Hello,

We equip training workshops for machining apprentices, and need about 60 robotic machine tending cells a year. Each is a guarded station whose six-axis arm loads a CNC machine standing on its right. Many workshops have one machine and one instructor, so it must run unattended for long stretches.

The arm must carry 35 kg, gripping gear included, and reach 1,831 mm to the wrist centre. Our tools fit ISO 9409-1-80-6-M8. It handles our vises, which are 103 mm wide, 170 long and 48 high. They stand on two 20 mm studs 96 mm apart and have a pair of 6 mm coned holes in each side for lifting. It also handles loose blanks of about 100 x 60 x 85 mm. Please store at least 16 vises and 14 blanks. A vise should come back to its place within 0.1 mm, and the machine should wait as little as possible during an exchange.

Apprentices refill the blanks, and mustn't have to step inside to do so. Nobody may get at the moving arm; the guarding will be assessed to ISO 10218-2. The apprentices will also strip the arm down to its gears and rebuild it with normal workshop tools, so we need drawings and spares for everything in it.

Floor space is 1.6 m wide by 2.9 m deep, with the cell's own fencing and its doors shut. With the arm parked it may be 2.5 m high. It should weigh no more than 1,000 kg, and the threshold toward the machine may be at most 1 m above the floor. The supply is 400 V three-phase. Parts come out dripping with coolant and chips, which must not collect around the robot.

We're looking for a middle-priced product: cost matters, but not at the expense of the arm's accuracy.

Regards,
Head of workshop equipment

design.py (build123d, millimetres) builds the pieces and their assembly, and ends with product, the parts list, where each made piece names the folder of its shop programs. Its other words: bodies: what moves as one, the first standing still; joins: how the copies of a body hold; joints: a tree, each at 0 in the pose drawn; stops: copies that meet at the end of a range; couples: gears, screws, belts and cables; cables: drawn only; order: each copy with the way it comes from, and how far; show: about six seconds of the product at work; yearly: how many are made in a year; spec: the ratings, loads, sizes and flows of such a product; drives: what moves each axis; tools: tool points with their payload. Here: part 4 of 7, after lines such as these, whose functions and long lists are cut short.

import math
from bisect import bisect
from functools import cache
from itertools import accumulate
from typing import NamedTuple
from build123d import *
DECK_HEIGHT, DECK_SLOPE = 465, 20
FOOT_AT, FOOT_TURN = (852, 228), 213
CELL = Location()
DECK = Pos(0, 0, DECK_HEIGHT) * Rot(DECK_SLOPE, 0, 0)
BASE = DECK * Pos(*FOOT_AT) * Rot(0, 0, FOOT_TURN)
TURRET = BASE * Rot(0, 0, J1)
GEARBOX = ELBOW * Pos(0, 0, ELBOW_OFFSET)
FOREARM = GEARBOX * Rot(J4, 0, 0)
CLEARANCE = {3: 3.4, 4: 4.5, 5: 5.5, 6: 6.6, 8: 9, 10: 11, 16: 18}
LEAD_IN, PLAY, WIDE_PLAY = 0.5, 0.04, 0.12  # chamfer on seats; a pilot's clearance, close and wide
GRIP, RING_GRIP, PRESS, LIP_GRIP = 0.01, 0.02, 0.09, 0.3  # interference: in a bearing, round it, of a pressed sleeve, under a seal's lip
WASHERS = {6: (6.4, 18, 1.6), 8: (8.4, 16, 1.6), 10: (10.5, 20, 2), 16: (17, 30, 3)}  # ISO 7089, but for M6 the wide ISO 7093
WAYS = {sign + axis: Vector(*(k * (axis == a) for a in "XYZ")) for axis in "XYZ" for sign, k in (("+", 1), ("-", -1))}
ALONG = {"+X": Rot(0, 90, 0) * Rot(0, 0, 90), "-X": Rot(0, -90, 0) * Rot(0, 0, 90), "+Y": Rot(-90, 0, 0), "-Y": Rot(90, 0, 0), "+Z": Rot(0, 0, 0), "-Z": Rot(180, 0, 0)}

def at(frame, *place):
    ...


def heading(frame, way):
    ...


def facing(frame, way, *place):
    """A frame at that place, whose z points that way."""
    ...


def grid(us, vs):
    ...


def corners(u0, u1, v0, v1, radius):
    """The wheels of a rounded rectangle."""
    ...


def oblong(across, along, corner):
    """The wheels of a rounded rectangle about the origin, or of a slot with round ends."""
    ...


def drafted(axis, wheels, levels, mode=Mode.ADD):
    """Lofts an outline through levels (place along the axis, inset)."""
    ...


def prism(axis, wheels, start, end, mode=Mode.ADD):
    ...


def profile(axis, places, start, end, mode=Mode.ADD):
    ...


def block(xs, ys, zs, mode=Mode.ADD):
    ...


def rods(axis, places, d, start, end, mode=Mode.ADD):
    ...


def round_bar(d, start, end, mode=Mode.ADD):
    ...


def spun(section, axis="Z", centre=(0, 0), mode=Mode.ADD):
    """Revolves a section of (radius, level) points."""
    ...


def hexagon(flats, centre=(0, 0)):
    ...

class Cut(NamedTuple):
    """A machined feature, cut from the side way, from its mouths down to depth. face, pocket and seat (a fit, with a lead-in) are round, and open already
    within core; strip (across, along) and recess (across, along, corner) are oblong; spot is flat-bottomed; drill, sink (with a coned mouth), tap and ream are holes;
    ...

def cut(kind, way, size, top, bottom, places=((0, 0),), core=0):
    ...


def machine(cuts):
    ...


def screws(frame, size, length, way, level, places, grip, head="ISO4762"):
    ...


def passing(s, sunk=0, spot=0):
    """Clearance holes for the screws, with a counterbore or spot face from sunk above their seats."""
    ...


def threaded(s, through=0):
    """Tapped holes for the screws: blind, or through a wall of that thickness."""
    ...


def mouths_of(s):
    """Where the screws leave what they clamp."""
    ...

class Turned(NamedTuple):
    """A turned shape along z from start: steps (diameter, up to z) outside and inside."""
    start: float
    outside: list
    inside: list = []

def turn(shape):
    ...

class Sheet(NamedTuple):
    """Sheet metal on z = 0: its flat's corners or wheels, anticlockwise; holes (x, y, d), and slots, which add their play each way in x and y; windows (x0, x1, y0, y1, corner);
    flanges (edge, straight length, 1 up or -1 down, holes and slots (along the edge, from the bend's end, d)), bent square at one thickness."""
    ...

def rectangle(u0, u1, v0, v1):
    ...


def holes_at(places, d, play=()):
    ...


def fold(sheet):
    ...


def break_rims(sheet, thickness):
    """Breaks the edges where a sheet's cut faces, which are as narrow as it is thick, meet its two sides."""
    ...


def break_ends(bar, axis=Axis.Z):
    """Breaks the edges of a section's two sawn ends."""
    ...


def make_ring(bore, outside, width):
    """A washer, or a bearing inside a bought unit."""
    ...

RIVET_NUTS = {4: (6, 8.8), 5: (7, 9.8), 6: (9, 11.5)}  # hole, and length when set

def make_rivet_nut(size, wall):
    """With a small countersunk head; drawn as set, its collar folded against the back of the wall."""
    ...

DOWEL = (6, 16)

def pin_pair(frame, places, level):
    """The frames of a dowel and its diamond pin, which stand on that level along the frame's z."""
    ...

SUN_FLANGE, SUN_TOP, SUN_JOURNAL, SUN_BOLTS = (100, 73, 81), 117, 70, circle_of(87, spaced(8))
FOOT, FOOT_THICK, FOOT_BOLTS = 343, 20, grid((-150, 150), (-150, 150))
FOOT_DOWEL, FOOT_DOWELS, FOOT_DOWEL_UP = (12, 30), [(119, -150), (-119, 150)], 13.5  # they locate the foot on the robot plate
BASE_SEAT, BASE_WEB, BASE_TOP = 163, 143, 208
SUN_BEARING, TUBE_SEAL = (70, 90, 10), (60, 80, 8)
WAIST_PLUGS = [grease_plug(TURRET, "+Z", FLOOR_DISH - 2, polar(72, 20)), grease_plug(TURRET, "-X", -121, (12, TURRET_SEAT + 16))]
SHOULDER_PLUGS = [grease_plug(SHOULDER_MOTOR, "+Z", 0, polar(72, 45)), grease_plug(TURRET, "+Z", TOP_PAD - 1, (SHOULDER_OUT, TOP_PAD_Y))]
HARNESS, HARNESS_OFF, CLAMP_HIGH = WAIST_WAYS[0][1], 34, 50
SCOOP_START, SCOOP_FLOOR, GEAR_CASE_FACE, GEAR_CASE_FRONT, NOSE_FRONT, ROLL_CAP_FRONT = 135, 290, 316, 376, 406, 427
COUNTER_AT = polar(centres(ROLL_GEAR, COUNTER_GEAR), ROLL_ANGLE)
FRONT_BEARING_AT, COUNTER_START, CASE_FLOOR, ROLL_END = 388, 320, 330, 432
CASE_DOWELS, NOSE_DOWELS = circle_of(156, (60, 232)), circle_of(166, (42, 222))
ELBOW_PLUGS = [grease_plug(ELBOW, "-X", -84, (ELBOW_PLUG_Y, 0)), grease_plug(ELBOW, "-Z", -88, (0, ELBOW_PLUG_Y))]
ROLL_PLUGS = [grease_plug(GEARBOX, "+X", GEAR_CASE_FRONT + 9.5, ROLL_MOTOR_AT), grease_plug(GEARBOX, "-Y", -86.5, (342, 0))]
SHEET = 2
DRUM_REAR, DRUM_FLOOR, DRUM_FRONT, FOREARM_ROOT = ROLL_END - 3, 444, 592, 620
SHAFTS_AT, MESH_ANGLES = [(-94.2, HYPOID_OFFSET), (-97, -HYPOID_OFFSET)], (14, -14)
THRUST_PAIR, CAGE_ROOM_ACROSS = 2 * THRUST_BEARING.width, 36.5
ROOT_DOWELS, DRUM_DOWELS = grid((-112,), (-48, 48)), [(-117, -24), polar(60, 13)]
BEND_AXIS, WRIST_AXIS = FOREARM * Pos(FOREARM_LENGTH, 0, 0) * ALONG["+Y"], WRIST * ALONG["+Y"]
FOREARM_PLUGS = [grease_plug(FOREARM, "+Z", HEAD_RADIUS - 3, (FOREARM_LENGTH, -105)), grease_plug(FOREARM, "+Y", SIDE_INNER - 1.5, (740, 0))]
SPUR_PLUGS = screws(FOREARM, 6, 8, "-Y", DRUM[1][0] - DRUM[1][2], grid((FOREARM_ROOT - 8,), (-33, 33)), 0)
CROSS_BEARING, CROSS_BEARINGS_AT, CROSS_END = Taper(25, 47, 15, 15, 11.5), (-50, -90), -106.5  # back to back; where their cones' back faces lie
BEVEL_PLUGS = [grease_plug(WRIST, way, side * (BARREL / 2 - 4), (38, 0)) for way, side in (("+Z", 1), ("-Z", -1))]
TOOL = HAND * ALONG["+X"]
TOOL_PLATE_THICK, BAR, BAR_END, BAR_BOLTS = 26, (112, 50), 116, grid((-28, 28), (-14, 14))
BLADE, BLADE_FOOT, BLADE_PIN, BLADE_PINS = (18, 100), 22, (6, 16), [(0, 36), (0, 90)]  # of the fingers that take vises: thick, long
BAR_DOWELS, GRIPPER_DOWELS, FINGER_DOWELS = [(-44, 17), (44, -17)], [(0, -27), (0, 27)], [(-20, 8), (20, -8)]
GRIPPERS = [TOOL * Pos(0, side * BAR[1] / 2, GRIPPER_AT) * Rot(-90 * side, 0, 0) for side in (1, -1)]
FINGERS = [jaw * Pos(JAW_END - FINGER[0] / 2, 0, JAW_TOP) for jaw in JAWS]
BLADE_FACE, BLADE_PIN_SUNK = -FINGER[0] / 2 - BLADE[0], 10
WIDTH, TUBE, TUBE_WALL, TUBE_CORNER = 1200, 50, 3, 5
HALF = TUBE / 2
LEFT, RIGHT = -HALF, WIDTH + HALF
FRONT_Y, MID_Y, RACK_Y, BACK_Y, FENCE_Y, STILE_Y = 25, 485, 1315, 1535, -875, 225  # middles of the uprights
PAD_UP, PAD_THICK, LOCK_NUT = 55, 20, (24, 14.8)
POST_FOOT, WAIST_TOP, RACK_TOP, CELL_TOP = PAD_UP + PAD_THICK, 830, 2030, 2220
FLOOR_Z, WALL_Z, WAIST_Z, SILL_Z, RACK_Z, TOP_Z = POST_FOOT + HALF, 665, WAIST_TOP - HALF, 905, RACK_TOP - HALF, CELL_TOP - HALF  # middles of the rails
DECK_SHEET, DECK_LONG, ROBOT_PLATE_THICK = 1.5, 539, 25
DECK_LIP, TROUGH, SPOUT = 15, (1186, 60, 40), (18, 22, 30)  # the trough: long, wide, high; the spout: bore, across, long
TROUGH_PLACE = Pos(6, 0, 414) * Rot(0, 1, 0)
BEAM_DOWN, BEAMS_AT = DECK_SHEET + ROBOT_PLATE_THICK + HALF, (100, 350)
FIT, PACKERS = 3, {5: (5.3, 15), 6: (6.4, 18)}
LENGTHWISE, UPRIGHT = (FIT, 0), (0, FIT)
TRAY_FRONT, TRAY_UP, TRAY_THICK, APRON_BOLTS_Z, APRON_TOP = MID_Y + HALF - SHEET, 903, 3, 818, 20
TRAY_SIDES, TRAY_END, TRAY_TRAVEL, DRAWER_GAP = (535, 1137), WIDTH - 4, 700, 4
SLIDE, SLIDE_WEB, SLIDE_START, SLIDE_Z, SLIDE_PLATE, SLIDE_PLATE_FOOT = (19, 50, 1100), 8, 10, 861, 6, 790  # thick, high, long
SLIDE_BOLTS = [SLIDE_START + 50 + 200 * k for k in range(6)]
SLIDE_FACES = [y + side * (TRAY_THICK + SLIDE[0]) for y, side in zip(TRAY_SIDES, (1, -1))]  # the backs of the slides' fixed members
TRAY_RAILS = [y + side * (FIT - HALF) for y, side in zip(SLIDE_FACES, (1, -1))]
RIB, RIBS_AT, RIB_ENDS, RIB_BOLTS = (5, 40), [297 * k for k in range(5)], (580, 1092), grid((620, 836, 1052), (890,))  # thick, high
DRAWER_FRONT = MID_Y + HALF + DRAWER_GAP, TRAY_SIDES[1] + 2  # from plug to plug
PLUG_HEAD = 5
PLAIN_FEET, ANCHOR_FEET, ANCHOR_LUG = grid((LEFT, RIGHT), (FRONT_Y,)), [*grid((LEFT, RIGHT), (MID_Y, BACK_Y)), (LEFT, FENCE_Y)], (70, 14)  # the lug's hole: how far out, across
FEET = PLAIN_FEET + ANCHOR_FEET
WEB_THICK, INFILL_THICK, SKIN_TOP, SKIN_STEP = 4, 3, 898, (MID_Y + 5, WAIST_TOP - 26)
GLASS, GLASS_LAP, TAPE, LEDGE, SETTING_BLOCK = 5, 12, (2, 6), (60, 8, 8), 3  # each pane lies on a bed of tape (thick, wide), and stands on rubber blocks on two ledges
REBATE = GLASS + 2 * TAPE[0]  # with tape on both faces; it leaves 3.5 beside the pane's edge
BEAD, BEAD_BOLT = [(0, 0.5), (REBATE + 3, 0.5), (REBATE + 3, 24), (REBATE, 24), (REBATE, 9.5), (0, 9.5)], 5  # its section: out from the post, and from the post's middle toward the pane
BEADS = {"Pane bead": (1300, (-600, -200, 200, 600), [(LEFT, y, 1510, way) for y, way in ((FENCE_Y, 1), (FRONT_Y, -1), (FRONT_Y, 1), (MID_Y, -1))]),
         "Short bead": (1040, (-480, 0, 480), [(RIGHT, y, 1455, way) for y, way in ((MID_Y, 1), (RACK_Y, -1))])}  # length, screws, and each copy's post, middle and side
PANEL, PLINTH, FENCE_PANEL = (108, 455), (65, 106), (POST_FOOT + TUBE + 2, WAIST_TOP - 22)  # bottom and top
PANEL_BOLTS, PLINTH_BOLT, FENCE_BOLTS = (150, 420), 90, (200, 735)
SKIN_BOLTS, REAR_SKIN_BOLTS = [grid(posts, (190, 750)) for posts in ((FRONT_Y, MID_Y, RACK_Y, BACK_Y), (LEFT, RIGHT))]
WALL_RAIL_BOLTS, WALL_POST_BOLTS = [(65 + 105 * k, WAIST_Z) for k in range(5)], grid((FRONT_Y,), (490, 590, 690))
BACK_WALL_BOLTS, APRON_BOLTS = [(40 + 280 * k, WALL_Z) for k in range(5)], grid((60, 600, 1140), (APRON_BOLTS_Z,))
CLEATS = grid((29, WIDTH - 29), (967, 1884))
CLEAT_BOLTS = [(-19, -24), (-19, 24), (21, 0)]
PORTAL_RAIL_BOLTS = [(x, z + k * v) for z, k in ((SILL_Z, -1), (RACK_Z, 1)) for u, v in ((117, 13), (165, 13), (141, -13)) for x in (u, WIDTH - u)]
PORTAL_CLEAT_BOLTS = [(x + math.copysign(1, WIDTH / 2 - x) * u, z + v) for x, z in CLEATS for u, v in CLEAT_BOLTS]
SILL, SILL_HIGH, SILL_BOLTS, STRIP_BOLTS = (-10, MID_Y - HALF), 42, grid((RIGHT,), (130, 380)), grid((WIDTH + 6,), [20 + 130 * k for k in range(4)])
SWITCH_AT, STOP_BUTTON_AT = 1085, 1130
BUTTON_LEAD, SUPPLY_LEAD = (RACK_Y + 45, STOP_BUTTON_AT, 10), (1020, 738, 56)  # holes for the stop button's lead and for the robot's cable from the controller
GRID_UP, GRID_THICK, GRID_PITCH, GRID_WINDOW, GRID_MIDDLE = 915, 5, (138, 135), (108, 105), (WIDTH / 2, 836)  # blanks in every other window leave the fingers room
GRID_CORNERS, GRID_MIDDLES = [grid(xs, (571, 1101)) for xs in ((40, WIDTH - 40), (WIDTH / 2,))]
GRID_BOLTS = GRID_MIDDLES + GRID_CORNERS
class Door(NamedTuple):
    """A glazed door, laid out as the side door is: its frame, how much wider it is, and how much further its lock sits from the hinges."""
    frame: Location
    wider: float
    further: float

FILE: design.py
# The side door serves the tray, and the rear door the rack. Each is a welded frame with its pane on the inside, so that a blow presses the pane home
DOORS = [Door(CELL, 0, 0), Door(Pos(LEFT, BACK_Y) * Rot(0, 0, -90) * Pos(-LEFT, -MID_Y), RIGHT - LEFT - (RACK_Y - MID_Y), 340)]
DOOR_TUBE, DOOR_LAP, DOOR_MAGNET = 30, 11, (18, 12)  # the magnet keeps the pane 5 off the sill rail
DOOR_FRONT, DOOR_REAR, DOOR_BOTTOM, DOOR_TOP = MID_Y + HALF + 8, RACK_Y - 14, SKIN_TOP + 3, RACK_Z - HALF + 1
DOOR_INSIDE = -TUBE - DOOR_MAGNET[1]
DOOR_OUTSIDE = DOOR_INSIDE - DOOR_TUBE
HINGE_AT, HINGES_UP, HINGE_LEAF, KNUCKLE, KNUCKLE_HIGH = (DOOR_OUTSIDE - 6, DOOR_FRONT - 7), (1080, 1830), 3, 12, 20
LEAF_BOLTS, FLAP_BOLTS = grid((MID_Y + 13,), (-32, 32)), grid((DOOR_FRONT + DOOR_TUBE / 2,), (-10, 30))
TONGUE_AT, TONGUE, TONGUE_BOLTS = (SWITCH_AT + 120, DOOR_TOP - 9.5), (16, 2.5, 38), (-18, 18)  # the tongue: wide, thick, long
KNOB_AT, KNOB_HIGH, MAGNET_AT = (DOOR_REAR - DOOR_TUBE / 2, 1300), 47, (DOOR_REAR - 50, DOOR_BOTTOM + 9.5)

PANEL_SCREWS = [screws(CELL, 5, 16, way, x, grid((FRONT_Y,), (*PANEL_BOLTS, PLINTH_BOLT)), FIT + SHEET, "ISO7380") for way, x in (("+X", FIT + SHEET), ("-X", WIDTH - FIT - SHEET))]
WALL_SCREWS = [screws(CELL, 5, 12, way, x, WALL_RAIL_BOLTS + WALL_POST_BOLTS, SHEET, "ISO7380") for way, x in (("+X", SHEET), ("-X", WIDTH - SHEET))]
SKIN_SCREWS = [screws(CELL, 5, 12, way, x, SKIN_BOLTS, SHEET, "ISO7380") for way, x in (("-X", -TUBE - SHEET), ("+X", WIDTH + TUBE + SHEET))]
REAR_SKIN_SCREWS = screws(CELL, 5, 12, "+Y", BACK_Y + HALF + SHEET, REAR_SKIN_BOLTS, SHEET, "ISO7380")
BEAD_SCREWS = [screws(CELL, 4, 25, way, x, [(y + side * BEAD_BOLT, z + v) for _, y, z, side in copies for v in bolts], BEAD[1][0], "ISO7380")
               for (_, bolts, copies), way, x in zip(BEADS.values(), ("-X", "+X"), (-TUBE - BEAD[1][0], WIDTH + TUBE + BEAD[1][0]))]
FENCE_SCREWS = [screws(CELL, 5, 16, way, y, grid((LEFT,), FENCE_BOLTS), FIT + SHEET, "ISO7380") for way, y in (("-Y", -FIT - SHEET), ("+Y", FENCE_Y + HALF + FIT + SHEET))]
BACK_WALL_SCREWS = screws(CELL, 5, 12, "-Y", TRAY_FRONT, BACK_WALL_BOLTS, SHEET, "ISO7380")
APRON_SCREWS = screws(CELL, 5, 16, "-Y", TRAY_FRONT - TRAY_THICK, APRON_BOLTS, TRAY_THICK + SHEET, "ISO7380")
SLIDE_SCREWS = [screws(CELL, 6, 16, way, y + WAYS[way].Y * (FIT + SLIDE_PLATE), grid(SLIDE_BOLTS, (SLIDE_Z,)), FIT + SLIDE_PLATE, "ISO7380") for way, y in zip(("+Y", "-Y"), SLIDE_FACES)]
TRAY_SCREWS = [screws(CELL, 6, 12, way, y, grid(SLIDE_BOLTS, (SLIDE_Z,)), TRAY_THICK, "ISO7380") for way, y in zip(("-Y", "+Y"), TRAY_SIDES)]
TRAY_FRONT_SCREWS = screws(CELL, 5, 16, "+X", RIB[0], RIB_BOLTS, RIB[0], "ISO7380")
PORTAL_SCREWS = screws(CELL, 6, 16, "-Y", RACK_Y - HALF - 3, PORTAL_RAIL_BOLTS, 3, "ISO7380")
CLEAT_SCREWS = screws(CELL, 6, 10, "-Y", RACK_Y - HALF - 3, PORTAL_CLEAT_BOLTS, 3, "ISO7380")
SILL_SCREWS = screws(CELL, 6, 25, "+Z", WAIST_TOP + 13, SILL_BOLTS, 13)
STRIP_SCREWS = screws(CELL, 4, 10, "+Z", WAIST_TOP + SILL_HIGH + DECK_SHEET, STRIP_BOLTS, DECK_SHEET, "ISO7380")
SWITCH_SCREWS = [screws(door.frame * Pos(0, door.further), 5, 20, "-Z", RACK_Z - HALF - 8, grid((LEFT,), (SWITCH_AT - 15, SWITCH_AT + 15)), 8) for door in DOORS]
STOP_BUTTON_SCREWS = screws(CELL, 4, 16, "-X", -TUBE - 6, grid((RACK_Y,), (STOP_BUTTON_AT - 42, STOP_BUTTON_AT + 42)), 6)
SOCKET_SCREWS = screws(CELL, 4, 16, "+X", 4, grid((RACK_Y,), (360, 440)), 4)
HINGE_SCREWS, FLAP_SCREWS = [[screws(door.frame, 5, 16, "-X", x - HINGE_LEAF, [(y, z + v) for z in HINGES_UP for y, v in bolts], HINGE_LEAF, "ISO7380") for door in DOORS]
                             for x, bolts in ((-TUBE, LEAF_BOLTS), (DOOR_OUTSIDE, FLAP_BOLTS))]
TONGUE_SCREWS = [screws(door.frame * Pos(0, door.further), 4, 12, "+X", DOOR_INSIDE + 3, [(TONGUE_AT[0] + u, TONGUE_AT[1]) for u in TONGUE_BOLTS], 3, "ISO7380") for door in DOORS]
KNOB_STUDS, MAGNET_STUDS = [[screws(door.frame * Pos(0, door.wider), size, length, way, x, [place], 0) for door in DOORS]
                            for size, length, way, x, place in ((6, 12, "-X", DOOR_OUTSIDE, KNOB_AT), (4, 10, "+X", DOOR_INSIDE, MAGNET_AT))]
BUFFER_STUD = screws(CELL, 4, 10, "+X", DOOR_INSIDE, [(GRID_MIDDLE[1], MAGNET_AT[1])], 0)
GRID_SCREWS, GRID_KNOBS = [screws(CELL, 5, 30, "+Z", GRID_UP + GRID_THICK, places, GRID_UP + GRID_THICK - TRAY_UP, head) for places, head in ((GRID_MIDDLES, "ISO4762"), (GRID_CORNERS, "DIN464"))]
FRAME_SCREWS = [*PANEL_SCREWS, *WALL_SCREWS, *SKIN_SCREWS, REAR_SKIN_SCREWS, *BEAD_SCREWS, *FENCE_SCREWS, BACK_WALL_SCREWS, APRON_SCREWS, PORTAL_SCREWS, SILL_SCREWS, *SWITCH_SCREWS, STOP_BUTTON_SCREWS, SOCKET_SCREWS, *HINGE_SCREWS]
DOOR_SCREWS = [[*sets, *more] for *sets, more in zip(FLAP_SCREWS, TONGUE_SCREWS, KNOB_STUDS, MAGNET_STUDS, ([BUFFER_STUD], []))]
NUTTED = [*FRAME_SCREWS, *DOOR_SCREWS[0], *DOOR_SCREWS[1], GRID_SCREWS, GRID_KNOBS, TRAY_FRONT_SCREWS]  # walls of 3 are too thin for their threads


def seated(s):
    """The frame at each place where one of the screws leaves what it clamps."""
    return [s.frame * Pos(mouth) * ALONG[s.way] for mouth in mouths_of(s)]


def packers(*sets):
    return [place * make_ring(*PACKERS[s.size], FIT) for s in sets for place in seated(s)]


def rivet_nuts(size):
    return [place * make_rivet_nut(size, TUBE_WALL) for s in NUTTED if s.size == size for place in seated(s)]


class Member(NamedTuple):
    """A length of square tube along z, and the places of its copies."""
    length: float
    places: list
    mitre: float = 0
    side: float = TUBE


def uprights(places, top, foot=POST_FOOT):
    return Member(top - foot, [Pos(x, y, foot) * Rot(0, 0, 180 * (x == RIGHT)) for x, y in places])


def side_rails(front, rear, places):
    return Member(rear - front - TUBE, [Pos(x, front + HALF, z) * ALONG["+Y"] * Rot(0, 0, 180 * (x == RIGHT)) for x, z in places])


def sill_tube(front, rear):
    return Member(rear - front, [facing(CELL, "+Y", LEFT, front, SILL_Z)])


def cross_rails(places, frame=CELL, over=0):
    return Member(WIDTH + 2 * over, [frame * Pos(-over, y, z) * ALONG["+X"] for y, z in places])


def door_stiles(y, moves):
    return Member(DOOR_TOP - DOOR_BOTTOM, [door.frame * Pos(DOOR_INSIDE - DOOR_TUBE / 2, y + moves * door.wider, DOOR_BOTTOM) for door in DOORS], side=DOOR_TUBE)


def door_rail(door, z):
    return Member(DOOR_REAR + door.wider - DOOR_FRONT - 2 * DOOR_TUBE, [facing(door.frame, "+Y", DOOR_INSIDE - DOOR_TUBE / 2, DOOR_FRONT + DOOR_TUBE, z)], side=DOOR_TUBE)


def half_turned(rail, about):
    """Adds a copy that is turned end for end, so that its pattern of holes is upside down."""
    return rail._replace(places=[*rail.places, about * rail.places[0]])


SLOPE_START = (FRONT_Y + HALF - BEAM_DOWN * math.sin(math.radians(DECK_SLOPE))) / math.cos(math.radians(DECK_SLOPE))
FRAME = {
    "Corner post": uprights([(LEFT, FRONT_Y)], CELL_TOP),
    "Short post": uprights([(RIGHT, FRONT_Y)], WAIST_TOP),
    "Hinge post": uprights([(LEFT, MID_Y)], CELL_TOP),
    "Middle post": uprights([(RIGHT, MID_Y)], CELL_TOP),
    "Button post": uprights([(LEFT, RACK_Y)], RACK_TOP),
    "Rack post": uprights([(RIGHT, RACK_Y)], RACK_TOP),
    "Rear hinge post": uprights([(LEFT, BACK_Y)], RACK_TOP),
    "Rear post": uprights([(RIGHT, BACK_Y)], RACK_TOP),
    "Fence post": uprights([(LEFT, FENCE_Y)], CELL_TOP),
    "Stile": uprights([(LEFT, STILE_Y)], CELL_TOP - TUBE, WAIST_TOP),
    "Front rail": side_rails(FRONT_Y, MID_Y, [(LEFT, FLOOR_Z), (RIGHT, FLOOR_Z), (LEFT, TOP_Z)]),
    "Waist rail": side_rails(FRONT_Y, MID_Y, [(LEFT, WAIST_Z)]),
    "Sill rail": side_rails(FRONT_Y, MID_Y, [(RIGHT, WAIST_Z)]),
    "Side rail": side_rails(MID_Y, RACK_Y, [*grid((LEFT, RIGHT), (FLOOR_Z, WAIST_Z)), (RIGHT, SILL_Z), (RIGHT, RACK_Z)]),
    "Tray front": sill_tube(DRAWER_FRONT[0] + PLUG_HEAD, DRAWER_FRONT[1] - PLUG_HEAD),  # the drawer's grip
    "Sill stub": sill_tube(DRAWER_FRONT[1] + DRAWER_GAP + PLUG_HEAD, RACK_Y - HALF),  # the side door's magnet meets it
    "Switch rail": side_rails(MID_Y, RACK_Y, [(LEFT, RACK_Z)]),
    "Rack rail": side_rails(RACK_Y, BACK_Y, grid((LEFT, RIGHT), (FLOOR_Z, WAIST_Z, RACK_Z))),
    "Fence rail": side_rails(FENCE_Y, FRONT_Y, grid((LEFT,), (FLOOR_Z, FENCE_PANEL[1] + 2 + HALF, TOP_Z))),
    "Slope rail": Member(round((MID_Y - FRONT_Y - TUBE) / math.cos(math.radians(DECK_SLOPE)), 2), [DECK * Pos(x, SLOPE_START, -BEAM_DOWN) * ALONG["+Y"] for x in (LEFT, RIGHT)], DECK_SLOPE),
    "Cross rail": cross_rails([(FRONT_Y + TUBE + 10, FLOOR_Z), (BACK_Y, FLOOR_Z), (BACK_Y, SILL_Z), (MID_Y, TOP_Z), (TRAY_RAILS[1], WAIST_Z)]),  # the last, for the rear slide
    "Rear switch rail": cross_rails([(BACK_Y, RACK_Z)]),
    "Deck beam": cross_rails([(s, -BEAM_DOWN) for s in BEAMS_AT], DECK),
    "Wall rail": cross_rails([(MID_Y + TUBE, WALL_Z)], over=TUBE),
    "Tray rail": cross_rails([(TRAY_RAILS[0], WAIST_Z)]),
    "Portal rail": half_turned(cross_rails([(RACK_Y, SILL_Z)]), Pos(WIDTH, 0, SILL_Z + RACK_Z) * Rot(0, 180, 0)),
    "Door hinge stile": door_stiles(DOOR_FRONT + DOOR_TUBE / 2, False),
    "Door lock stile": door_stiles(DOOR_REAR - DOOR_TUBE / 2, True),
    "Door head": door_rail(DOORS[0], DOOR_TOP - DOOR_TUBE / 2),
    "Door rail": door_rail(DOORS[0], DOOR_BOTTOM + DOOR_TUBE / 2),
    "Rear door head": door_rail(DOORS[1], DOOR_TOP - DOOR_TUBE / 2),
    "Rear door rail": door_rail(DOORS[1], DOOR_BOTTOM + DOOR_TUBE / 2),
}
CAPPED, STILES = ("Corner post", "Hinge post", "Middle post", "Button post", "Rack post", "Rear hinge post", "Rear post", "Fence post"), ("Door hinge stile", "Door lock stile")
TUBE_ENDS = [place * Pos(0, 0, FRAME[name].length) for name in (*CAPPED, "Tray front") for place in FRAME[name].places] + [facing(FRAME[name].places[0], "-Z") for name in ("Tray front", "Sill stub")]
STILE_ENDS = [facing(FRAME[name].places[k], way, 0, 0, z) for k in range(len(DOORS)) for way, z in (("+Z", DOOR_TOP - DOOR_BOTTOM), ("-Z", 0)) for name in STILES]


def member_cuts(name):
    """The holes for the rivet nuts of all screws that go into this tube."""
    length, (place, *_), _, side = FRAME[name]
    cuts = []
    for s in NUTTED:
        home = place.inverse() * s.frame
        way = max(WAYS, key=lambda w: WAYS[w].dot(heading(home, s.way)))
        mouths = [p for p in (at(home, mouth) for mouth in mouths_of(s)) if 0 < p.Z < length and abs(max(abs(p.X), abs(p.Y)) - side / 2) < 0.01]
        cuts += [Cut("seat", way, mouths, RIVET_NUTS[s.size][0], TUBE_WALL + 1)] * bool(mouths)
    return cuts


def make_member(name):
    length, _, mitre, side = FRAME[name]
    lean = Vector(0, math.sin(math.radians(mitre)), math.cos(math.radians(mitre)))
    with BuildPart() as tube:
        prism("Z", oblong(side, side, TUBE_CORNER), -HALF, length + HALF)
        prism("Z", oblong(side - 2 * TUBE_WALL, side - 2 * TUBE_WALL, TUBE_CORNER - TUBE_WALL), -HALF, length + HALF, Mode.SUBTRACT)
        split(bisect_by=Plane((0, 0, 0), z_dir=lean), keep=Keep.TOP)
        split(bisect_by=Plane((0, 0, length), z_dir=lean), keep=Keep.BOTTOM)
        if not mitre:
            break_ends(tube)
        machine(member_cuts(name))
    return tube.part


def members(name):
    tube = make_member(name)
    return [place * tube for place in FRAME[name].places]


@cache
def make_tube_plug(side):
    with BuildPart() as plug:
        drafted("Z", oblong(side, side, TUBE_CORNER), [(0, 0), (PLUG_HEAD - 2, 0), (PLUG_HEAD, 2)])
        drafted("Z", oblong(side - 2 * TUBE_WALL, side - 2 * TUBE_WALL, TUBE_CORNER - TUBE_WALL), [(-14, 1), (-12, -PRESS / 2), (0, -PRESS / 2)])
        prism("Z", oblong(side - 12, side - 12, 2), -14, 0, Mode.SUBTRACT)
    return plug.part


@cache
def make_levelling_foot():
    with BuildPart() as foot:
        spun([(0, 0), (32, 0), (32, 5), (28, 9), (12, 18), (8, 19), (8, PAD_UP + 30), (0, PAD_UP + 30)])
        profile("Z", hexagon(17), 20, 28)
    return foot.part


@cache
def make_anchor_foot():
    """Its lug, for an M12 floor anchor, lies along -x."""
    out, hole = ANCHOR_LUG
    with BuildPart() as foot:
        add(make_levelling_foot())
        prism("Z", [(0, 0, 30), (-out, 0, 18)], 0, 5)
        rods("Z", [(-out, 0)], hole, 0, 5, Mode.SUBTRACT)
    return foot.part


@cache
def make_grommet(bore, hole):
    """Its flange lies on z = 0."""
    with BuildPart() as grommet:
        turn(Turned(-6, [(hole + LIP_GRIP, 0), (hole + 6, 2)], [(bore, 2)]))
    return grommet.part


@cache
def make_lock_nut():
    with BuildPart() as nut:
        profile("Z", hexagon(LOCK_NUT[0]), 0, LOCK_NUT[1])
        round_bar(16, 0, LOCK_NUT[1], Mode.SUBTRACT)
    return nut.part


TUMBLED = ("Foot pad", "Portal cleat", "Pane ledge")


@cache
def make_plate(name):
    """A piece of sheet or plate, from the table below."""
    sheet, cuts = SHEETS[name]
    with BuildPart() as plate:
        fold(sheet)
        if name not in TUMBLED:
            break_rims(plate, sheet.thickness)
        machine(cuts)
    return plate.part


def panel(width, bottom, top, bolts):
    """A panel with a return at each end, through which it is screwed to the posts from behind."""
    slots = [holes_at(grid(side, (HALF - 2 * SHEET,)), CLEARANCE[5], LENGTHWISE) for side in ([top - z for z in bolts], [z - bottom for z in bolts])]
    return Sheet(SHEET, rectangle(FIT + 2 * SHEET, width - FIT - 2 * SHEET, -top, -bottom), flanges=[(1, 36, 1, slots[0]), (3, 36, 1, slots[1])])


def skin(*step):
    """A side skin, whose top edge steps down toward the front."""
    return Sheet(SHEET, [*rectangle(2, BACK_Y + HALF - 2, POST_FOOT, SKIN_TOP)[:3], *step, SKIN_STEP, (2, SKIN_STEP[1])], holes_at(SKIN_BOLTS, CLEARANCE[5], LENGTHWISE))


def deck_at(y):
    return round(DECK_HEIGHT + y * math.tan(math.radians(DECK_SLOPE)))


def under_slope_rail(y):
    return y, round(DECK_HEIGHT + y * math.tan(math.radians(DECK_SLOPE)) - (BEAM_DOWN + HALF) / math.cos(math.radians(DECK_SLOPE)), 2)


FOOT_HOLES, FOOT_DOWEL_HOLES = [[tuple(at(Pos(*FOOT_AT) * Rot(0, 0, FOOT_TURN), *p))[:2] for p in places] for places in (FOOT_BOLTS, FOOT_DOWELS)]
PEG, PEG_OUT, PEG_STUD, RACK_SIDE_AT, RACK_SIDE_THICK = 16, 22, 8, 60, 6
PEG_ROWS, NOTCH = (1320, 1500), 12.8  # a shelf's notches settle on the pegs and locate it
PEGS = grid(PEG_ROWS, [977 + 89 * k for k in range(10)])
SHELF, SHELF_THICK, SHELF_LIP, SHELF_PEGS = (1265, 1555), 3, 45, (0, 4, 8)
SHELVES_UP = [PEGS[k][1] + math.sqrt(PEG ** 2 - NOTCH ** 2) / 2 for k in SHELF_PEGS]
# A screw in each peg clamps the shelf through a wide washer, which bridges the notch 0.6 above the peg's flat
PEG_FLAT, PEG_SCREW_AT = 7.2, 12  # from the peg's axis; from the rack's side
SHELF_SCREWS = [screws(CELL, 6, 12, "+Z", z + SHELF_THICK + WASHERS[6][2], grid([abs(end - RACK_SIDE_AT - RACK_SIDE_THICK - PEG_SCREW_AT) for end in (0, WIDTH)], PEG_ROWS), WASHERS[6][2] + 0.6, "ISO7380") for z in SHELVES_UP]
STATIONS, VISE_STUDS, VISE_STUD, VISE_Y = [175 + 170 * k for k in range(6)], (-48, 48), 20, 1370  # zero-point studs, 96 apart
STATION_HOLES = grid(STATIONS, [VISE_Y + v for v in VISE_STUDS])
SHELF_BUSH, BUSH_LAND, BUSH_FREE = (20.05, 28, 34, 12), 3, 0.25  # bore, across, collar, long; the length that guides the stud; the slotted bush's play each way along y
BUSH_PLACES = [[Pos(x, VISE_Y + v, z + SHELF_THICK) for z in SHELVES_UP for x in STATIONS] for v in VISE_STUDS]  # of the round and of the slotted ones
VISES = [(STATIONS[k], VISE_Y, z + SHELF_THICK) for z, row in zip(SHELVES_UP, ((0, 3, 5), (1, 3, 5), (2,))) for k in row]
TRAY_KNEE, SHELF_INSET = TRAY_UP - 2 * TRAY_THICK, RACK_SIDE_AT + RACK_SIDE_THICK + 2
APRON_LEG, APRON_HOLES = TRAY_KNEE - 808, [(x - 4, TRAY_KNEE - z, CLEARANCE[5]) for x, z in APRON_BOLTS]
TRAY_LEG, TRAY_HOLES = TRAY_KNEE - SLIDE_Z + SLIDE[1] / 2, [holes_at(grid(xs, (TRAY_KNEE - SLIDE_Z,)), CLEARANCE[6], LENGTHWISE) for xs in (SLIDE_BOLTS, [TRAY_END - x for x in SLIDE_BOLTS])]
DRAWER_WAY = DRAWER_FRONT[1] + DRAWER_GAP
APRON_FACE_HOLES = [(WIDTH / 2 - 4 + side * u, 20, d) for side in (1, -1) for u, d in ((555, 18), (65, 5), *((378 + 18 * k, 5) for k in range(5)))]
GRID_WINDOWS = [(x - GRID_WINDOW[0] / 2, x + GRID_WINDOW[0] / 2, y - GRID_WINDOW[1] / 2, y + GRID_WINDOW[1] / 2, 3)
                for x, y in grid([GRID_MIDDLE[0] + GRID_PITCH[0] * (k - 3.5) for k in range(8)], [GRID_MIDDLE[1] + GRID_PITCH[1] * (k - 1.5) for k in range(4)])]
NOTCH_END = RACK_SIDE_AT + RACK_SIDE_THICK + PEG_OUT + 0.5
SHELF_END = [(SHELF_INSET, SHELF[0] + 2 * SHELF_THICK), *((x, y + side * NOTCH / 2) for y in PEG_ROWS for x, side in ((SHELF_INSET, -1), (NOTCH_END, -1), (NOTCH_END, 1), (SHELF_INSET, 1))), (SHELF_INSET, SHELF[1] - 2 * SHELF_THICK)]
SHEETS = {
    "Foot pad": (Sheet(PAD_THICK, rectangle(-HALF, HALF, -HALF, HALF)), [cut("tap", "+Z", 16, PAD_THICK, -5)]),
    "Robot plate": (Sheet(ROBOT_PLATE_THICK, rectangle(2 * FIT + SHEET, WIDTH - 2 * FIT - SHEET, 4, DECK_LONG - 9)),
                    [cut("tap", "+Z", 16, ROBOT_PLATE_THICK, -5, FOOT_HOLES), cut("ream", "+Z", FOOT_DOWEL[0], ROBOT_PLATE_THICK, -2, FOOT_DOWEL_HOLES)]),
    "Deck web": (Sheet(WEB_THICK, [(FRONT_Y + HALF, FLOOR_Z + HALF), (MID_Y - HALF, FLOOR_Z + HALF), under_slope_rail(MID_Y - HALF), under_slope_rail(FRONT_Y + HALF)]), []),  # it props a slope rail all along
    "Rack infill": (Sheet(INFILL_THICK, rectangle(RACK_Y + HALF, BACK_Y - HALF, WAIST_TOP, RACK_Z - HALF), [BUTTON_LEAD]), []),
    "Pane ledge": (Sheet(LEDGE[2], rectangle(-LEDGE[0] / 2, LEDGE[0] / 2, -LEDGE[1], 0)), []),
    "Slide plate": (Sheet(SLIDE_PLATE, rectangle(SLIDE_START, SLIDE_START + SLIDE[2], SLIDE_PLATE_FOOT, SLIDE_Z + SLIDE[1] / 2), holes_at(grid(SLIDE_BOLTS, (SLIDE_Z,)), CLEARANCE[6], UPRIGHT)), []),
    "Tray rib": (Sheet(RIB[0], rectangle(*RIB_ENDS, TRAY_UP - TRAY_THICK - RIB[1], TRAY_UP - TRAY_THICK), holes_at(RIB_BOLTS, CLEARANCE[5])), []),
    "Tray fascia": (Sheet(SHEET, rectangle(*DRAWER_FRONT, WAIST_TOP + DRAWER_GAP, SKIN_TOP)), []),
    "Portal cleat": (Sheet(8, rectangle(-29, 29, -36, 36)), [cut("tap", "+Z", 6, 8, -3, CLEAT_BOLTS)]),
    "Rack side": (Sheet(RACK_SIDE_THICK, rectangle(RACK_Y - HALF, BACK_Y + HALF, SILL_Z + HALF, RACK_Z - HALF), windows=[(1360, 1460, z, z + 290, 20) for z in (990, 1310, 1630)]),
                  [cut("ream", "+Z", PEG_STUD, RACK_SIDE_THICK, -2, PEGS)]),
    "Deck": (Sheet(DECK_SHEET, [(15, -DECK_LIP), (WIDTH - 15, -DECK_LIP), (WIDTH - 0.5, 0), (WIDTH - 0.5, DECK_LONG), (0.5, DECK_LONG), (0.5, 0)], holes_at(FOOT_HOLES, CLEARANCE[16]) + holes_at(FOOT_DOWEL_HOLES, FOOT_DOWEL[0] + 2)), []),
    "Front panel": (panel(WIDTH, *PANEL, PANEL_BOLTS), []),
    "Trough": (Sheet(SHEET, rectangle(0, TROUGH[0], 2 * SHEET - TROUGH[1], -2 * SHEET), [(TROUGH[0] - 30, -TROUGH[1] / 2, SPOUT[1])],
                     flanges=[(0, TROUGH[2] - 2 * SHEET, 1, []), (2, TROUGH[2] - 2 * SHEET, 1, [])]), []),
    "Trough end": (Sheet(SHEET, rectangle(-TROUGH[1], 0, 0, TROUGH[2])), []),
    "Plinth": (panel(WIDTH, *PLINTH, [PLINTH_BOLT]), []),
    "Fence panel": (panel(-FENCE_Y - HALF, *FENCE_PANEL, FENCE_BOLTS), []),
    "Side wall": (Sheet(SHEET, [(2, deck_at(2) + 2), (TRAY_FRONT - 1, deck_at(TRAY_FRONT) + 2), (TRAY_FRONT - 1, WAIST_TOP), (2, WAIST_TOP)],
                        holes_at(WALL_RAIL_BOLTS, CLEARANCE[5], LENGTHWISE) + holes_at(WALL_POST_BOLTS, CLEARANCE[5], UPRIGHT)), []),
    "Back wall": (Sheet(SHEET, rectangle(3, WIDTH - 3, deck_at(TRAY_FRONT) + 2, WAIST_TOP), [*holes_at(BACK_WALL_BOLTS, CLEARANCE[5], LENGTHWISE), *holes_at(APRON_BOLTS, CLEARANCE[5], UPRIGHT), SUPPLY_LEAD]), []),
    "Side skin": (skin((SKIN_STEP[0], SKIN_TOP)), []),
    "Drawer skin": (skin((DRAWER_WAY, SKIN_TOP), (DRAWER_WAY, WAIST_TOP), (SKIN_STEP[0], WAIST_TOP)), []),
    "Rear skin": (Sheet(SHEET, rectangle(2 - TUBE, WIDTH + TUBE - 2, POST_FOOT, SKIN_TOP), holes_at(REAR_SKIN_BOLTS, CLEARANCE[5], LENGTHWISE)), []),
    "Portal": (Sheet(3, rectangle(FIT, WIDTH - FIT, SILL_Z - HALF, RACK_TOP), [(x, z, CLEARANCE[6], *UPRIGHT * (z > (SILL_Z + RACK_Z) / 2)) for x, z in PORTAL_RAIL_BOLTS + PORTAL_CLEAT_BOLTS],
                     [(SHELF_INSET - 2, WIDTH - SHELF_INSET + 2, 960, 1860, 5)]), []),
    "Tray apron": (Sheet(TRAY_THICK, rectangle(4, TRAY_END, TRAY_FRONT + TRAY_THICK, TRAY_FRONT + TRAY_THICK + APRON_TOP), flanges=[(0, APRON_LEG, -1, APRON_HOLES + APRON_FACE_HOLES)]), []),
    "Tray": (Sheet(TRAY_THICK, rectangle(0, TRAY_END, TRAY_SIDES[0] + 2 * TRAY_THICK, TRAY_SIDES[1] - 2 * TRAY_THICK),
                   flanges=[(0, TRAY_LEG, -1, TRAY_HOLES[0]), (2, TRAY_LEG, -1, TRAY_HOLES[1])]), [cut("seat", "+Z", RIVET_NUTS[5][0], TRAY_THICK, -1, GRID_BOLTS)]),
    "Grid plate": (Sheet(GRID_THICK, rectangle(20, WIDTH - 20, 551, 1121), holes_at(GRID_BOLTS, CLEARANCE[5]), GRID_WINDOWS), []),
    "Shelf": (Sheet(SHELF_THICK, [*((WIDTH - x, y) for x, y in SHELF_END), *SHELF_END[::-1]], holes_at(STATION_HOLES, SHELF_BUSH[1] - 2),
                    flanges=[(k * len(SHELF_END) - 1, SHELF_LIP - 2 * SHELF_THICK, -1, []) for k in (1, 2)]), [cut("seat", "-Z", SHELF_BUSH[1], 0, SHELF_THICK + 1, STATION_HOLES)]),
    "Sill strip": (Sheet(DECK_SHEET, rectangle(WIDTH - 12, WIDTH + 38, SILL[0] + 2, SILL[1] - 2), holes_at(STRIP_BOLTS, CLEARANCE[4])), []),
}
SILL_SECTION = [(WIDTH - 4, WAIST_TOP), (WIDTH + 54, WAIST_TOP), (WIDTH + 62, WAIST_TOP + 22), (WIDTH + 40, WAIST_TOP + SILL_HIGH), (WIDTH - 14, WAIST_TOP + SILL_HIGH), (WIDTH - 14, WAIST_TOP + 14)]
SILL_CUTS = [*passing(SILL_SCREWS, SILL_HIGH - SILL_SCREWS.grip), *threaded(STRIP_SCREWS)]


def make_sill():
    """The threshold of the opening toward the machine tool."""
    with BuildPart() as sill:
        profile("Y", SILL_SECTION, *SILL)
        break_ends(sill, Axis.Y)
        machine(SILL_CUTS)
    return sill.part


SLIDES = [facing(CELL, "+X", SLIDE_START, y, SLIDE_Z) * Rot(0, 0, turned) for y, turned in zip(SLIDE_FACES, (180, 0))]  # x points from the fixed to the moving member, z along them
SLIDE_LUG, SLIDE_HOLES = (3, 8, 14, 10), grid((0,), [x - SLIDE_START for x in SLIDE_BOLTS])  # the lug that stops it both ways: high, from, to, long


def slide_track(reach, play):
    """The section of a slide's moving member, with a ball track along each edge; the balls count to it"""
    half, middle = SLIDE[1] / 2 - SLIDE_WEB - play, SLIDE_WEB + 4.5
    edge = [(SLIDE_WEB + play, half), (middle - 3, half), (middle, half + 3), (middle + 3, half), (reach, half)]
    return [*((u, -v) for u, v in edge), *edge[::-1]]


def make_slide_channel():
    (thick, high, long), (lug, v0, v1, lug_long) = SLIDE, SLIDE_LUG
    with BuildPart() as channel:
        block((0, thick - 2), (-high / 2, high / 2), (0, long))
        profile("Z", slide_track(thick, 0), 0, long, Mode.SUBTRACT)
        block((SLIDE_WEB, SLIDE_WEB + lug), (v0 + 0.5, v1 - 0.5), (lug_long, 2 * lug_long))
        rods("X", SLIDE_HOLES, SLIDE_SCREWS[0].size, 0, SLIDE_WEB, Mode.SUBTRACT)
    return channel.part

def make_slide_runner():
    (thick, _, long), (lug, v0, v1, lug_long) = SLIDE, SLIDE_LUG
    with BuildPart() as runner:
        profile("Z", slide_track(thick, PLAY), 0, long)
        block((SLIDE_WEB, SLIDE_WEB + lug + 0.5), (v0, v1), (lug_long, 2 * lug_long + TRAY_TRAVEL), Mode.SUBTRACT)
        rods("X", SLIDE_HOLES, TRAY_SCREWS[0].size, SLIDE_WEB, thick, Mode.SUBTRACT)
    return runner.part


SHELF_PEG = Turned(-RACK_SIDE_THICK, [(PEG_STUD + 0.04, 0), (PEG, PEG_OUT)])
SHELF_PEG_CUTS = [*(cut("spot", way, 22, side * (PEG / 2 + 1), side * PEG_FLAT, [(0, PEG_SCREW_AT)]) for way, side in (("+Y", 1), ("-Y", -1))),
                  cut("tap", "+Y", 6, PEG_FLAT, -PEG_FLAT - 1, [(0, PEG_SCREW_AT)])]  # the same both ways up


@cache
def make_shelf_peg():
    with BuildPart() as peg:
        turn(SHELF_PEG)
        machine(SHELF_PEG_CUTS)
    return peg.part


@cache
def make_shelf_bush(free):
    """It is pressed into a shelf from below, whose top is z = 0; a cone leads the stud down to its land, which leaves it free along y by that much each way."""
    bore, outside, collar_across, long = SHELF_BUSH
    with BuildPart() as bush:
        turn(Turned(-long, [(outside, -2 * SHELF_THICK), (collar_across, -SHELF_THICK), (outside + 0.04, -0.2)]))
        drafted("Z", [(0, side * free, bore / 2) for side in ((1, -1) if free else (0,))], [(-long - 1, 0), (BUSH_LAND - long, 0), (0, -1.5)], Mode.SUBTRACT)
    return bush.part


VISE, BLANK = (103, 170, 48), (100, 60, 85)
VISE_HOLES = [(z - 111, 23) for _, z in BLADE_PINS]  # along and up; coned, for the fingers' pins


@cache
def make_vise():
    """A self-centring vise on two zero-point studs; its jaws and spindle are drawn as one with it"""
    half, long, high = VISE[0] / 2, VISE[1] / 2, VISE[2]
    with BuildPart() as vise:
        profile("Y", [(-half, 0), (half, 0), (half, 28), (half - 8, 30), (8 - half, 30), (-half, 28)], -long, long)
        machine([cut("sink", way, BLADE_PIN[0] + 0.1, x, x - (BLADE_PIN[1] - BLADE_PIN_SUNK + 1), VISE_HOLES) for way, x in (("+X", half), ("-X", -half))])
        for start, end in ((-long, -BLANK[1] / 2), (BLANK[1] / 2, long)):
            profile("Y", [(8 - half, 30), (half - 8, 30), (half - 20, high), (20 - half, high)], start, end)
        for x in (-24, 24):
            block((x - 2, x + 2), (-long, long), (high - 4, high), Mode.SUBTRACT)
        profile("Y", hexagon(12, (0, 20)), -long - 10, -long)
        for v in VISE_STUDS:
            spun([(0, -16), (VISE_STUD / 2 - 2, -16), (VISE_STUD / 2, -12), (VISE_STUD / 2, 0), (0, 0)], centre=(0, v))
    return vise.part


def make_blank():
    with BuildPart() as blank:
        Box(*BLANK, align=(Align.CENTER, Align.CENTER, Align.MIN))
    return blank.part


class Pane(NamedTuple):
    """place: on the tubes' faces at the middle of its lower edge, with z toward the glass; lap: how far it reaches beyond its opening."""
    place: Location
    wide: float
    high: float
    lap: float


def glazed(frame, way, x, y0, y1, z0, z1, lap=GLASS_LAP):
    return Pane(facing(frame, way, x, (y0 + y1) / 2, z0 - lap) * Rot(0, 0, 180 * (way == "-X")), y1 - y0 + 2 * lap, z1 - z0 + 2 * lap, lap)


PANES = {"Front pane": glazed(CELL, "-X", -TUBE, FRONT_Y + HALF, MID_Y - HALF, WAIST_TOP, TOP_Z - HALF), "Side pane": glazed(CELL, "+X", WIDTH + TUBE, MID_Y + HALF, RACK_Y - HALF, SILL_Z + HALF, RACK_Z - HALF),
         "Fence pane": glazed(CELL, "-X", -TUBE, FENCE_Y + HALF, 0, FENCE_PANEL[1] + 2 + TUBE, TOP_Z - HALF),
         **{name: glazed(door.frame, "+X", DOOR_INSIDE, DOOR_FRONT + DOOR_TUBE, DOOR_REAR + door.wider - DOOR_TUBE, DOOR_BOTTOM + DOOR_TUBE, DOOR_TOP - DOOR_TUBE, DOOR_LAP) for name, door in zip(("Door pane", "Rear door pane"), DOORS)}}
LEDGES = [pane.place * Pos(side * pane.wide / 4, -SETTING_BLOCK) for pane in PANES.values() for side in (1, -1)]
HINGES = [door.frame * Pos(*HINGE_AT, z) for door in DOORS for z in HINGES_UP]


def make_pane(name):
    _, wide, high, _ = PANES[name]
    with BuildPart() as pane:
        block((-wide / 2, wide / 2), (0, high), (TAPE[0], TAPE[0] + GLASS))
    return pane.part


def make_pane_tape(name):
    """It runs round the opening on the flat of the tubes."""
    _, wide, high, lap = PANES[name]
    with BuildPart() as tape:
        for inset, mode in ((lap - TUBE_CORNER - TAPE[1], Mode.ADD), (lap - TUBE_CORNER, Mode.SUBTRACT)):
            block((inset - wide / 2, wide / 2 - inset), (inset, high - inset), (0, TAPE[0]), mode)
    return tape.part


@cache
def make_setting_block():
    with BuildPart() as rubber:
        block((-LEDGE[0] / 2, LEDGE[0] / 2), (0, SETTING_BLOCK), (TAPE[0], TAPE[0] + GLASS))
    return rubber.part


def bead_cuts(name):
    return [cut("drill", "+X", CLEARANCE[4], BEAD[1][0], -1, grid((BEAD_BOLT,), BEADS[name][1]))]


def make_bead(name):
    """It is screwed to a post, and laps the pane's edge."""
    length = BEADS[name][0]
    with BuildPart() as bead:
        profile("Z", BEAD, -length / 2, length / 2)
        break_ends(bead)
        machine(bead_cuts(name))
    return bead.part


def make_bead_tape(name):
    length, edge = BEADS[name][0], HALF - TUBE_CORNER
    with BuildPart() as tape:
        block((REBATE - TAPE[0], REBATE), (edge - TAPE[1], edge), (-length / 2, length / 2))
    return tape.part


def beads(name, make=make_bead):
    piece = make(name)
    return [Pos(x + math.copysign(HALF, x), y, z) * Rot(0, 0, 180 * (x == LEFT)) * Rot(180 * ((x == LEFT) == (side > 0)), 0, 0) * piece for x, y, z, side in BEADS[name][2]]


@cache
def make_hinge_leaf():
    post, bolts = -TUBE - HINGE_AT[0], [(y - HINGE_AT[1], v) for y, v in LEAF_BOLTS]
    with BuildPart() as leaf:
        prism("X", [(*bolt, 7.5) for bolt in bolts], post - HINGE_LEAF, post)
        profile("Z", [(0, -3), (post, bolts[0][0] - 4), (post, bolts[0][0] + 7), (0, 4)], -KNUCKLE_HIGH, 0)
        round_bar(KNUCKLE, -KNUCKLE_HIGH, 0)
        spun([(0, 0), (3, 0), (3, KNUCKLE_HIGH + 0.2), (KNUCKLE / 2 - 0.5, KNUCKLE_HIGH + 0.2), (KNUCKLE / 2 - 0.5, KNUCKLE_HIGH + 2), (0, KNUCKLE_HIGH + 2)])
        rods("X", bolts, CLEARANCE[5], post - HINGE_LEAF, post, Mode.SUBTRACT)
    return leaf.part


@cache
def make_hinge_flap():
    stile, bolts = DOOR_OUTSIDE - HINGE_AT[0], [(y - HINGE_AT[1], v) for y, v in FLAP_BOLTS]
    with BuildPart() as flap:
        prism("X", corners(bolts[0][0] - 12, bolts[0][0] + 10, -KNUCKLE_HIGH, 2 * KNUCKLE_HIGH, 3), stile - HINGE_LEAF, stile)
        block((stile - HINGE_LEAF, stile), (0, bolts[0][0]), (0, KNUCKLE_HIGH))
        round_bar(KNUCKLE, 0, KNUCKLE_HIGH)
        round_bar(6 + 2 * PLAY, 0, KNUCKLE_HIGH, Mode.SUBTRACT)
        rods("X", bolts, CLEARANCE[5], stile - HINGE_LEAF, stile, Mode.SUBTRACT)
    return flap.part


@cache
def make_door_knob():
    stud = KNOB_STUDS[0]
    with BuildPart() as knob:
        spun([(0, 0), (10, 0), (10, 3), (8, 6), (8, KNOB_HIGH - 15), (17, KNOB_HIGH - 8), (17, KNOB_HIGH - 3), (14, KNOB_HIGH), (0, KNOB_HIGH)])
        round_bar(stud.size, -stud.length, 0)
    return knob.part


@cache
def make_door_magnet():
    """It is the shut door's catch and its buffer."""
    stud = MAGNET_STUDS[0]
    with BuildPart() as magnet:
        turn(Turned(-stud.length, [(stud.size, 0), DOOR_MAGNET]))
    return magnet.part


def make_tray_buffer():
    """With it the shut door holds the tray home"""
    with BuildPart() as buffer:
        turn(Turned(-BUFFER_STUD.length, [(BUFFER_STUD.size, 0), (15, DOOR_MAGNET[1])]))
    return buffer.part


@cache
def make_door_tongue():
    plate = TONGUE_SCREWS[0].grip
    with BuildPart() as tongue:
        prism("Z", oblong(50, 16, 4), 0, plate)
        prism("Z", oblong(*TONGUE[:2], 0.5), plate, TONGUE[2])
        rods("Z", grid(TONGUE_BOLTS, (0,)), CLEARANCE[4], 0, plate, Mode.SUBTRACT)
    return tongue.part


@cache
def make_door_switch():
    top, (y, z) = RACK_Z - HALF, TONGUE_AT
    with BuildPart() as switch:
        block((-TUBE + 4, -4), (SWITCH_AT - 24, SWITCH_AT + 24), (top - 8, top))
        prism("Z", corners(-TUBE + 4, -4, SWITCH_AT + 22, SWITCH_AT + 150, 4), top - 56, top)
        rods("Z", [(p.X, p.Y) for p in SWITCH_SCREWS[0].seats], CLEARANCE[5], top - 8, top, Mode.SUBTRACT)
        block((-TUBE, DOOR_INSIDE + TONGUE[2] + 3), (y - TONGUE[0] / 2 - 3, y + TONGUE[0] / 2 + 3), (z - TONGUE[1] / 2 - 1.5, z + TONGUE[1] / 2 + 1.5), Mode.SUBTRACT)
    return switch.part


BUTTON_BOX, BUTTON_ASIDE = 68, 26  # it stands aside of the door's edge


def make_button_box():
    with BuildPart() as box:
        prism("Z", oblong(18, 100, 5), 0, 6)
        prism("Z", corners(BUTTON_ASIDE - BUTTON_BOX / 2, BUTTON_ASIDE + BUTTON_BOX / 2, -BUTTON_BOX / 2, BUTTON_BOX / 2, 6), 0, 30)
        rods("Z", [(0, -42), (0, 42)], CLEARANCE[4], 0, 6, Mode.SUBTRACT)
    return box.part


def make_button_head():
    with BuildPart() as head:
        spun([(0, 30), (14, 30), (14, 44), (20, 46), (20, 54), (15, 59), (0, 61)], centre=(BUTTON_ASIDE, 0))
    return head.part


CLIP_OFF = 6
CLIPS = [*(facing(CELL, "-Y", 14, RACK_Y - HALF - 3, z) for z in (1750, 1400, 1050)), facing(CELL, "+Y", LEFT, RACK_Y + HALF, 1000),
         *(facing(CELL, "-Y", x, BACK_Y - HALF, RACK_Z) * Rot(0, 0, -90) for x in (960, 540, 120)), *(facing(CELL, "-Y", LEFT, BACK_Y - HALF, z) for z in (1800, 1400, 1000))]


@cache
def make_cable_clip():
    with BuildPart() as clip:
        prism("Z", oblong(20, 20, 2), 0, 2)
        block((-5, 5), (-4, 4), (2, CLIP_OFF + 5))
        rods("Y", [(0, CLIP_OFF)], 6.4, -4, 4, Mode.SUBTRACT)
    return clip.part


def make_cell_socket():
    """Where the controller's lead for the stop chain and the doors' locks is plugged in."""
    with BuildPart() as socket:
        prism("Z", oblong(30, 96, 5), 0, 4)
        prism("Z", oblong(44, 64, 6), 0, 44)
        rods("Z", [(0, -40), (0, 40)], CLEARANCE[4], 0, 4, Mode.SUBTRACT)
    return socket.part


# ---------------------------------------------------------------- assembly

SUN_BEARING_PLACE = TURRET * Pos(0, 0, BASE_SEAT + SUN_TOP - SUN_BEARING[2])
FRONT_BEARING_PLACE, ROLL_AXIS = facing(GEARBOX, "+X", FRONT_BEARING_AT, 0, 0), GEARBOX * ALONG["+X"]
COUNTER_BEARING_PLACES = [facing(GEARBOX, "+X", x, *COUNTER_AT) for x in (COUNTER_START, GEAR_CASE_FRONT)]
THRUST_SEATS = [facing(FOREARM, "+X", FOREARM_ROOT, *shaft) for shaft in SHAFTS_AT]
THRUST_BEARING_PLACES = [facing(seat, way, 0, 0, z) for seat in THRUST_SEATS for way, z in (("-Z", THRUST_PAIR), ("+Z", 0))]
CROSS_BEARING_PLACES = [facing(WRIST_AXIS, way, 0, 0, z) for way, z in zip(("-Z", "+Z"), CROSS_BEARINGS_AT)]
PIN_PAIRS = [pin_pair(frame, places, level - DOWEL[1] / 2) for frame, places, level in (
    (ROLL_AXIS, CASE_DOWELS, GEAR_CASE_FACE), (ROLL_AXIS, NOSE_DOWELS, GEAR_CASE_FRONT), (FOREARM * ALONG["+X"], DRUM_DOWELS, DRUM_FRONT), (FOREARM * ALONG["+X"], ROOT_DOWELS, FOREARM_ROOT),
    (TOOL, BAR_DOWELS, TOOL_PLATE_THICK), *((place, GRIPPER_DOWELS, 0) for place in GRIPPERS), *((place, FINGER_DOWELS, 0) for place in FINGERS))]
FOOT_PAIR = pin_pair(BASE, FOOT_DOWELS, FOOT_DOWEL_UP - FOOT_DOWEL[1])
GREASE_PLUGS = [*WAIST_PLUGS, *SHOULDER_PLUGS, *ELBOW_PLUGS, *ROLL_PLUGS, SPUR_PLUGS, *FOREARM_PLUGS, *BEVEL_PLUGS]
PEG_PLACES = [facing(CELL, way, x, *p) for way, x in (("+X", RACK_SIDE_AT + RACK_SIDE_THICK), ("-X", WIDTH - RACK_SIDE_AT - RACK_SIDE_THICK)) for p in PEGS]
STOP_BUTTON, CELL_SOCKET = facing(CELL, "-X", -TUBE, RACK_Y, STOP_BUTTON_AT), facing(CELL, "+X", 0, RACK_Y, 400)

if __name__ == "__main__":
    assembly = Compound(children=[
        *members("Corner post"),  # Corner post
        *members("Short post"),  # Short post
        *members("Hinge post"),  # Hinge post
        *members("Middle post"),  # Middle post
        *members("Button post"),  # Button post
        *members("Rack post"),  # Rack post
        *members("Rear hinge post"),  # Rear hinge post
        *members("Rear post"),  # Rear post
        *members("Fence post"),  # Fence post
        *members("Stile"),  # Stile
        *members("Front rail"),  # Front rail
        *members("Waist rail"),  # Waist rail
        *members("Sill rail"),  # Sill rail
        *members("Side rail"),  # Side rail
        *members("Tray front"),  # Tray front
        *members("Sill stub"),  # Sill stub
        *members("Switch rail"),  # Switch rail
        *members("Rack rail"),  # Rack rail
        *members("Fence rail"),  # Fence rail
        *members("Slope rail"),  # Slope rail
        *members("Cross rail"),  # Cross rail
        *members("Rear switch rail"),  # Rear switch rail
        *members("Deck beam"),  # Deck beam
        *members("Wall rail"),  # Wall rail
        *members("Tray rail"),  # Tray rail
        *members("Portal rail"),  # Portal rail
        *members("Door hinge stile"),  # Door hinge stile
        *members("Door lock stile"),  # Door lock stile
        *members("Door head"),  # Door head
        *members("Door rail"),  # Door rail
        *members("Rear door head"),  # Rear door head
        *members("Rear door rail"),  # Rear door rail
        *[facing(CELL, "+X", x, 0, 0) * make_plate("Deck web") for x in (-TUBE_CORNER - WEB_THICK, WIDTH + TUBE_CORNER)],  # Deck web
        *[facing(CELL, "+X", x, 0, 0) * make_plate("Rack infill") for x in (TUBE_CORNER - TUBE, WIDTH + TUBE - TUBE_CORNER - INFILL_THICK)],  # Rack infill
        *[place * make_plate("Pane ledge") for place in LEDGES],  # Pane ledge
        *[facing(CELL, "-Y", 0, y, 0) * make_plate("Slide plate") for y in (SLIDE_FACES[0] + FIT + SLIDE_PLATE, SLIDE_FACES[1] - FIT)],  # Slide plate
        *[Pos(*p, PAD_UP) * make_plate("Foot pad") for p in FEET],  # Foot pad
        *[Pos(*p) * make_levelling_foot() for p in PLAIN_FEET],  # Levelling foot
        *[Pos(x, y) * Rot(0, 0, 180 * (x == RIGHT)) * make_anchor_foot() for x, y in ANCHOR_FEET],  # Anchor foot
        *[Pos(*p, PAD_UP - LOCK_NUT[1]) * make_lock_nut() for p in FEET],  # Lock nut
        *[place * make_tube_plug(TUBE) for place in TUBE_ENDS],  # Tube plug
        *[place * make_tube_plug(DOOR_TUBE) for place in STILE_ENDS],  # Stile plug
        *rivet_nuts(4),  # Rivet nut M4
        *rivet_nuts(5),  # Rivet nut M5
        *rivet_nuts(6),  # Rivet nut M6
        DECK * Pos(0, 0, -DECK_SHEET - ROBOT_PLATE_THICK) * make_plate("Robot plate"),  # Robot plate-1
        *[facing(CELL, "-Y", x, RACK_Y - HALF + 8, z) * Rot(0, 0, 180 * (x > WIDTH / 2)) * make_plate("Portal cleat") for x, z in CLEATS],  # Portal cleat
        *[facing(CELL, "+X", x, 0, 0) * make_plate("Rack side") for x in (RACK_SIDE_AT, WIDTH - RACK_SIDE_AT - RACK_SIDE_THICK)],  # Rack side
        *[place * make_shelf_peg() for place in PEG_PLACES],  # Shelf peg
        DECK * Pos(0, 0, -DECK_SHEET) * make_plate("Deck"),  # Deck-1
        ALONG["+Y"] * make_plate("Front panel"),  # Front panel-1
        TROUGH_PLACE * make_plate("Trough"),  # Trough-1
        *[facing(TROUGH_PLACE, "+X", x, 0, 0) * make_plate("Trough end") for x in (-SHEET, TROUGH[0])],  # Trough end
        TROUGH_PLACE * Pos(TROUGH[0] - 30, -TROUGH[1] / 2, SHEET - SPOUT[2]) * make_ring(*SPOUT),  # Trough spout-1
        ALONG["+Y"] * make_plate("Plinth"),  # Plinth-1
        Pos(0, FENCE_Y + HALF) * Rot(0, 0, 90) * ALONG["+Y"] * make_plate("Fence panel"),  # Fence panel-1
        *[facing(CELL, "+X", x, 0, 0) * make_plate("Side wall") for x in (0, WIDTH - SHEET)],  # Side wall
        *packers(*PANEL_SCREWS, *FENCE_SCREWS),  # Panel packer
        facing(CELL, "+X", -TUBE - SHEET, 0, 0) * make_plate("Drawer skin"),  # Drawer skin-1
        facing(CELL, "+X", WIDTH + TUBE, 0, 0) * make_plate("Side skin"),  # Side skin-1
        facing(CELL, "-Y", 0, MID_Y + HALF, 0) * make_plate("Back wall"),  # Back wall-1
        facing(CELL, "-Y", SUPPLY_LEAD[0], TRAY_FRONT, SUPPLY_LEAD[1]) * make_grommet(HARNESS, SUPPLY_LEAD[2]),  # Wall grommet-1
        facing(CELL, "+X", TUBE_CORNER - TUBE + INFILL_THICK, *BUTTON_LEAD[:2]) * make_grommet(6, BUTTON_LEAD[2]),  # Button grommet-1
        facing(CELL, "-Y", 0, BACK_Y + HALF + SHEET, 0) * make_plate("Rear skin"),  # Rear skin-1
        facing(CELL, "-Y", 0, RACK_Y - HALF, 0) * make_plate("Portal"),  # Portal-1
        Pos(0, 0, TRAY_UP - TRAY_THICK) * make_plate("Tray apron"),  # Tray apron-1
        *[place * make_slide_channel() for place in SLIDES],  # Slide channel
        *[place * make_slide_runner() for place in SLIDES],  # Slide runner
        *packers(*SLIDE_SCREWS),  # Slide packer
        Pos(0, 0, TRAY_UP - TRAY_THICK) * make_plate("Tray"),  # Tray-1
        *[facing(CELL, "+X", x, 0, 0) * make_plate("Tray rib") for x in RIBS_AT],  # Tray rib
        facing(CELL, "+X", -TUBE - SHEET, 0, 0) * make_plate("Tray fascia"),  # Tray fascia-1
        *[Pos(*p, TRAY_UP) * make_ring(5.3, 20, GRID_UP - TRAY_UP) for p in GRID_BOLTS],  # Grid spacer
        Pos(0, 0, GRID_UP) * make_plate("Grid plate"),  # Grid plate-1
        *[Pos(0, 0, z) * make_plate("Shelf") for z in SHELVES_UP],  # Shelf
        *[place * make_shelf_bush(0) for place in BUSH_PLACES[0]],  # Shelf bush
        *[place * make_shelf_bush(BUSH_FREE) for place in BUSH_PLACES[1]],  # Slotted bush
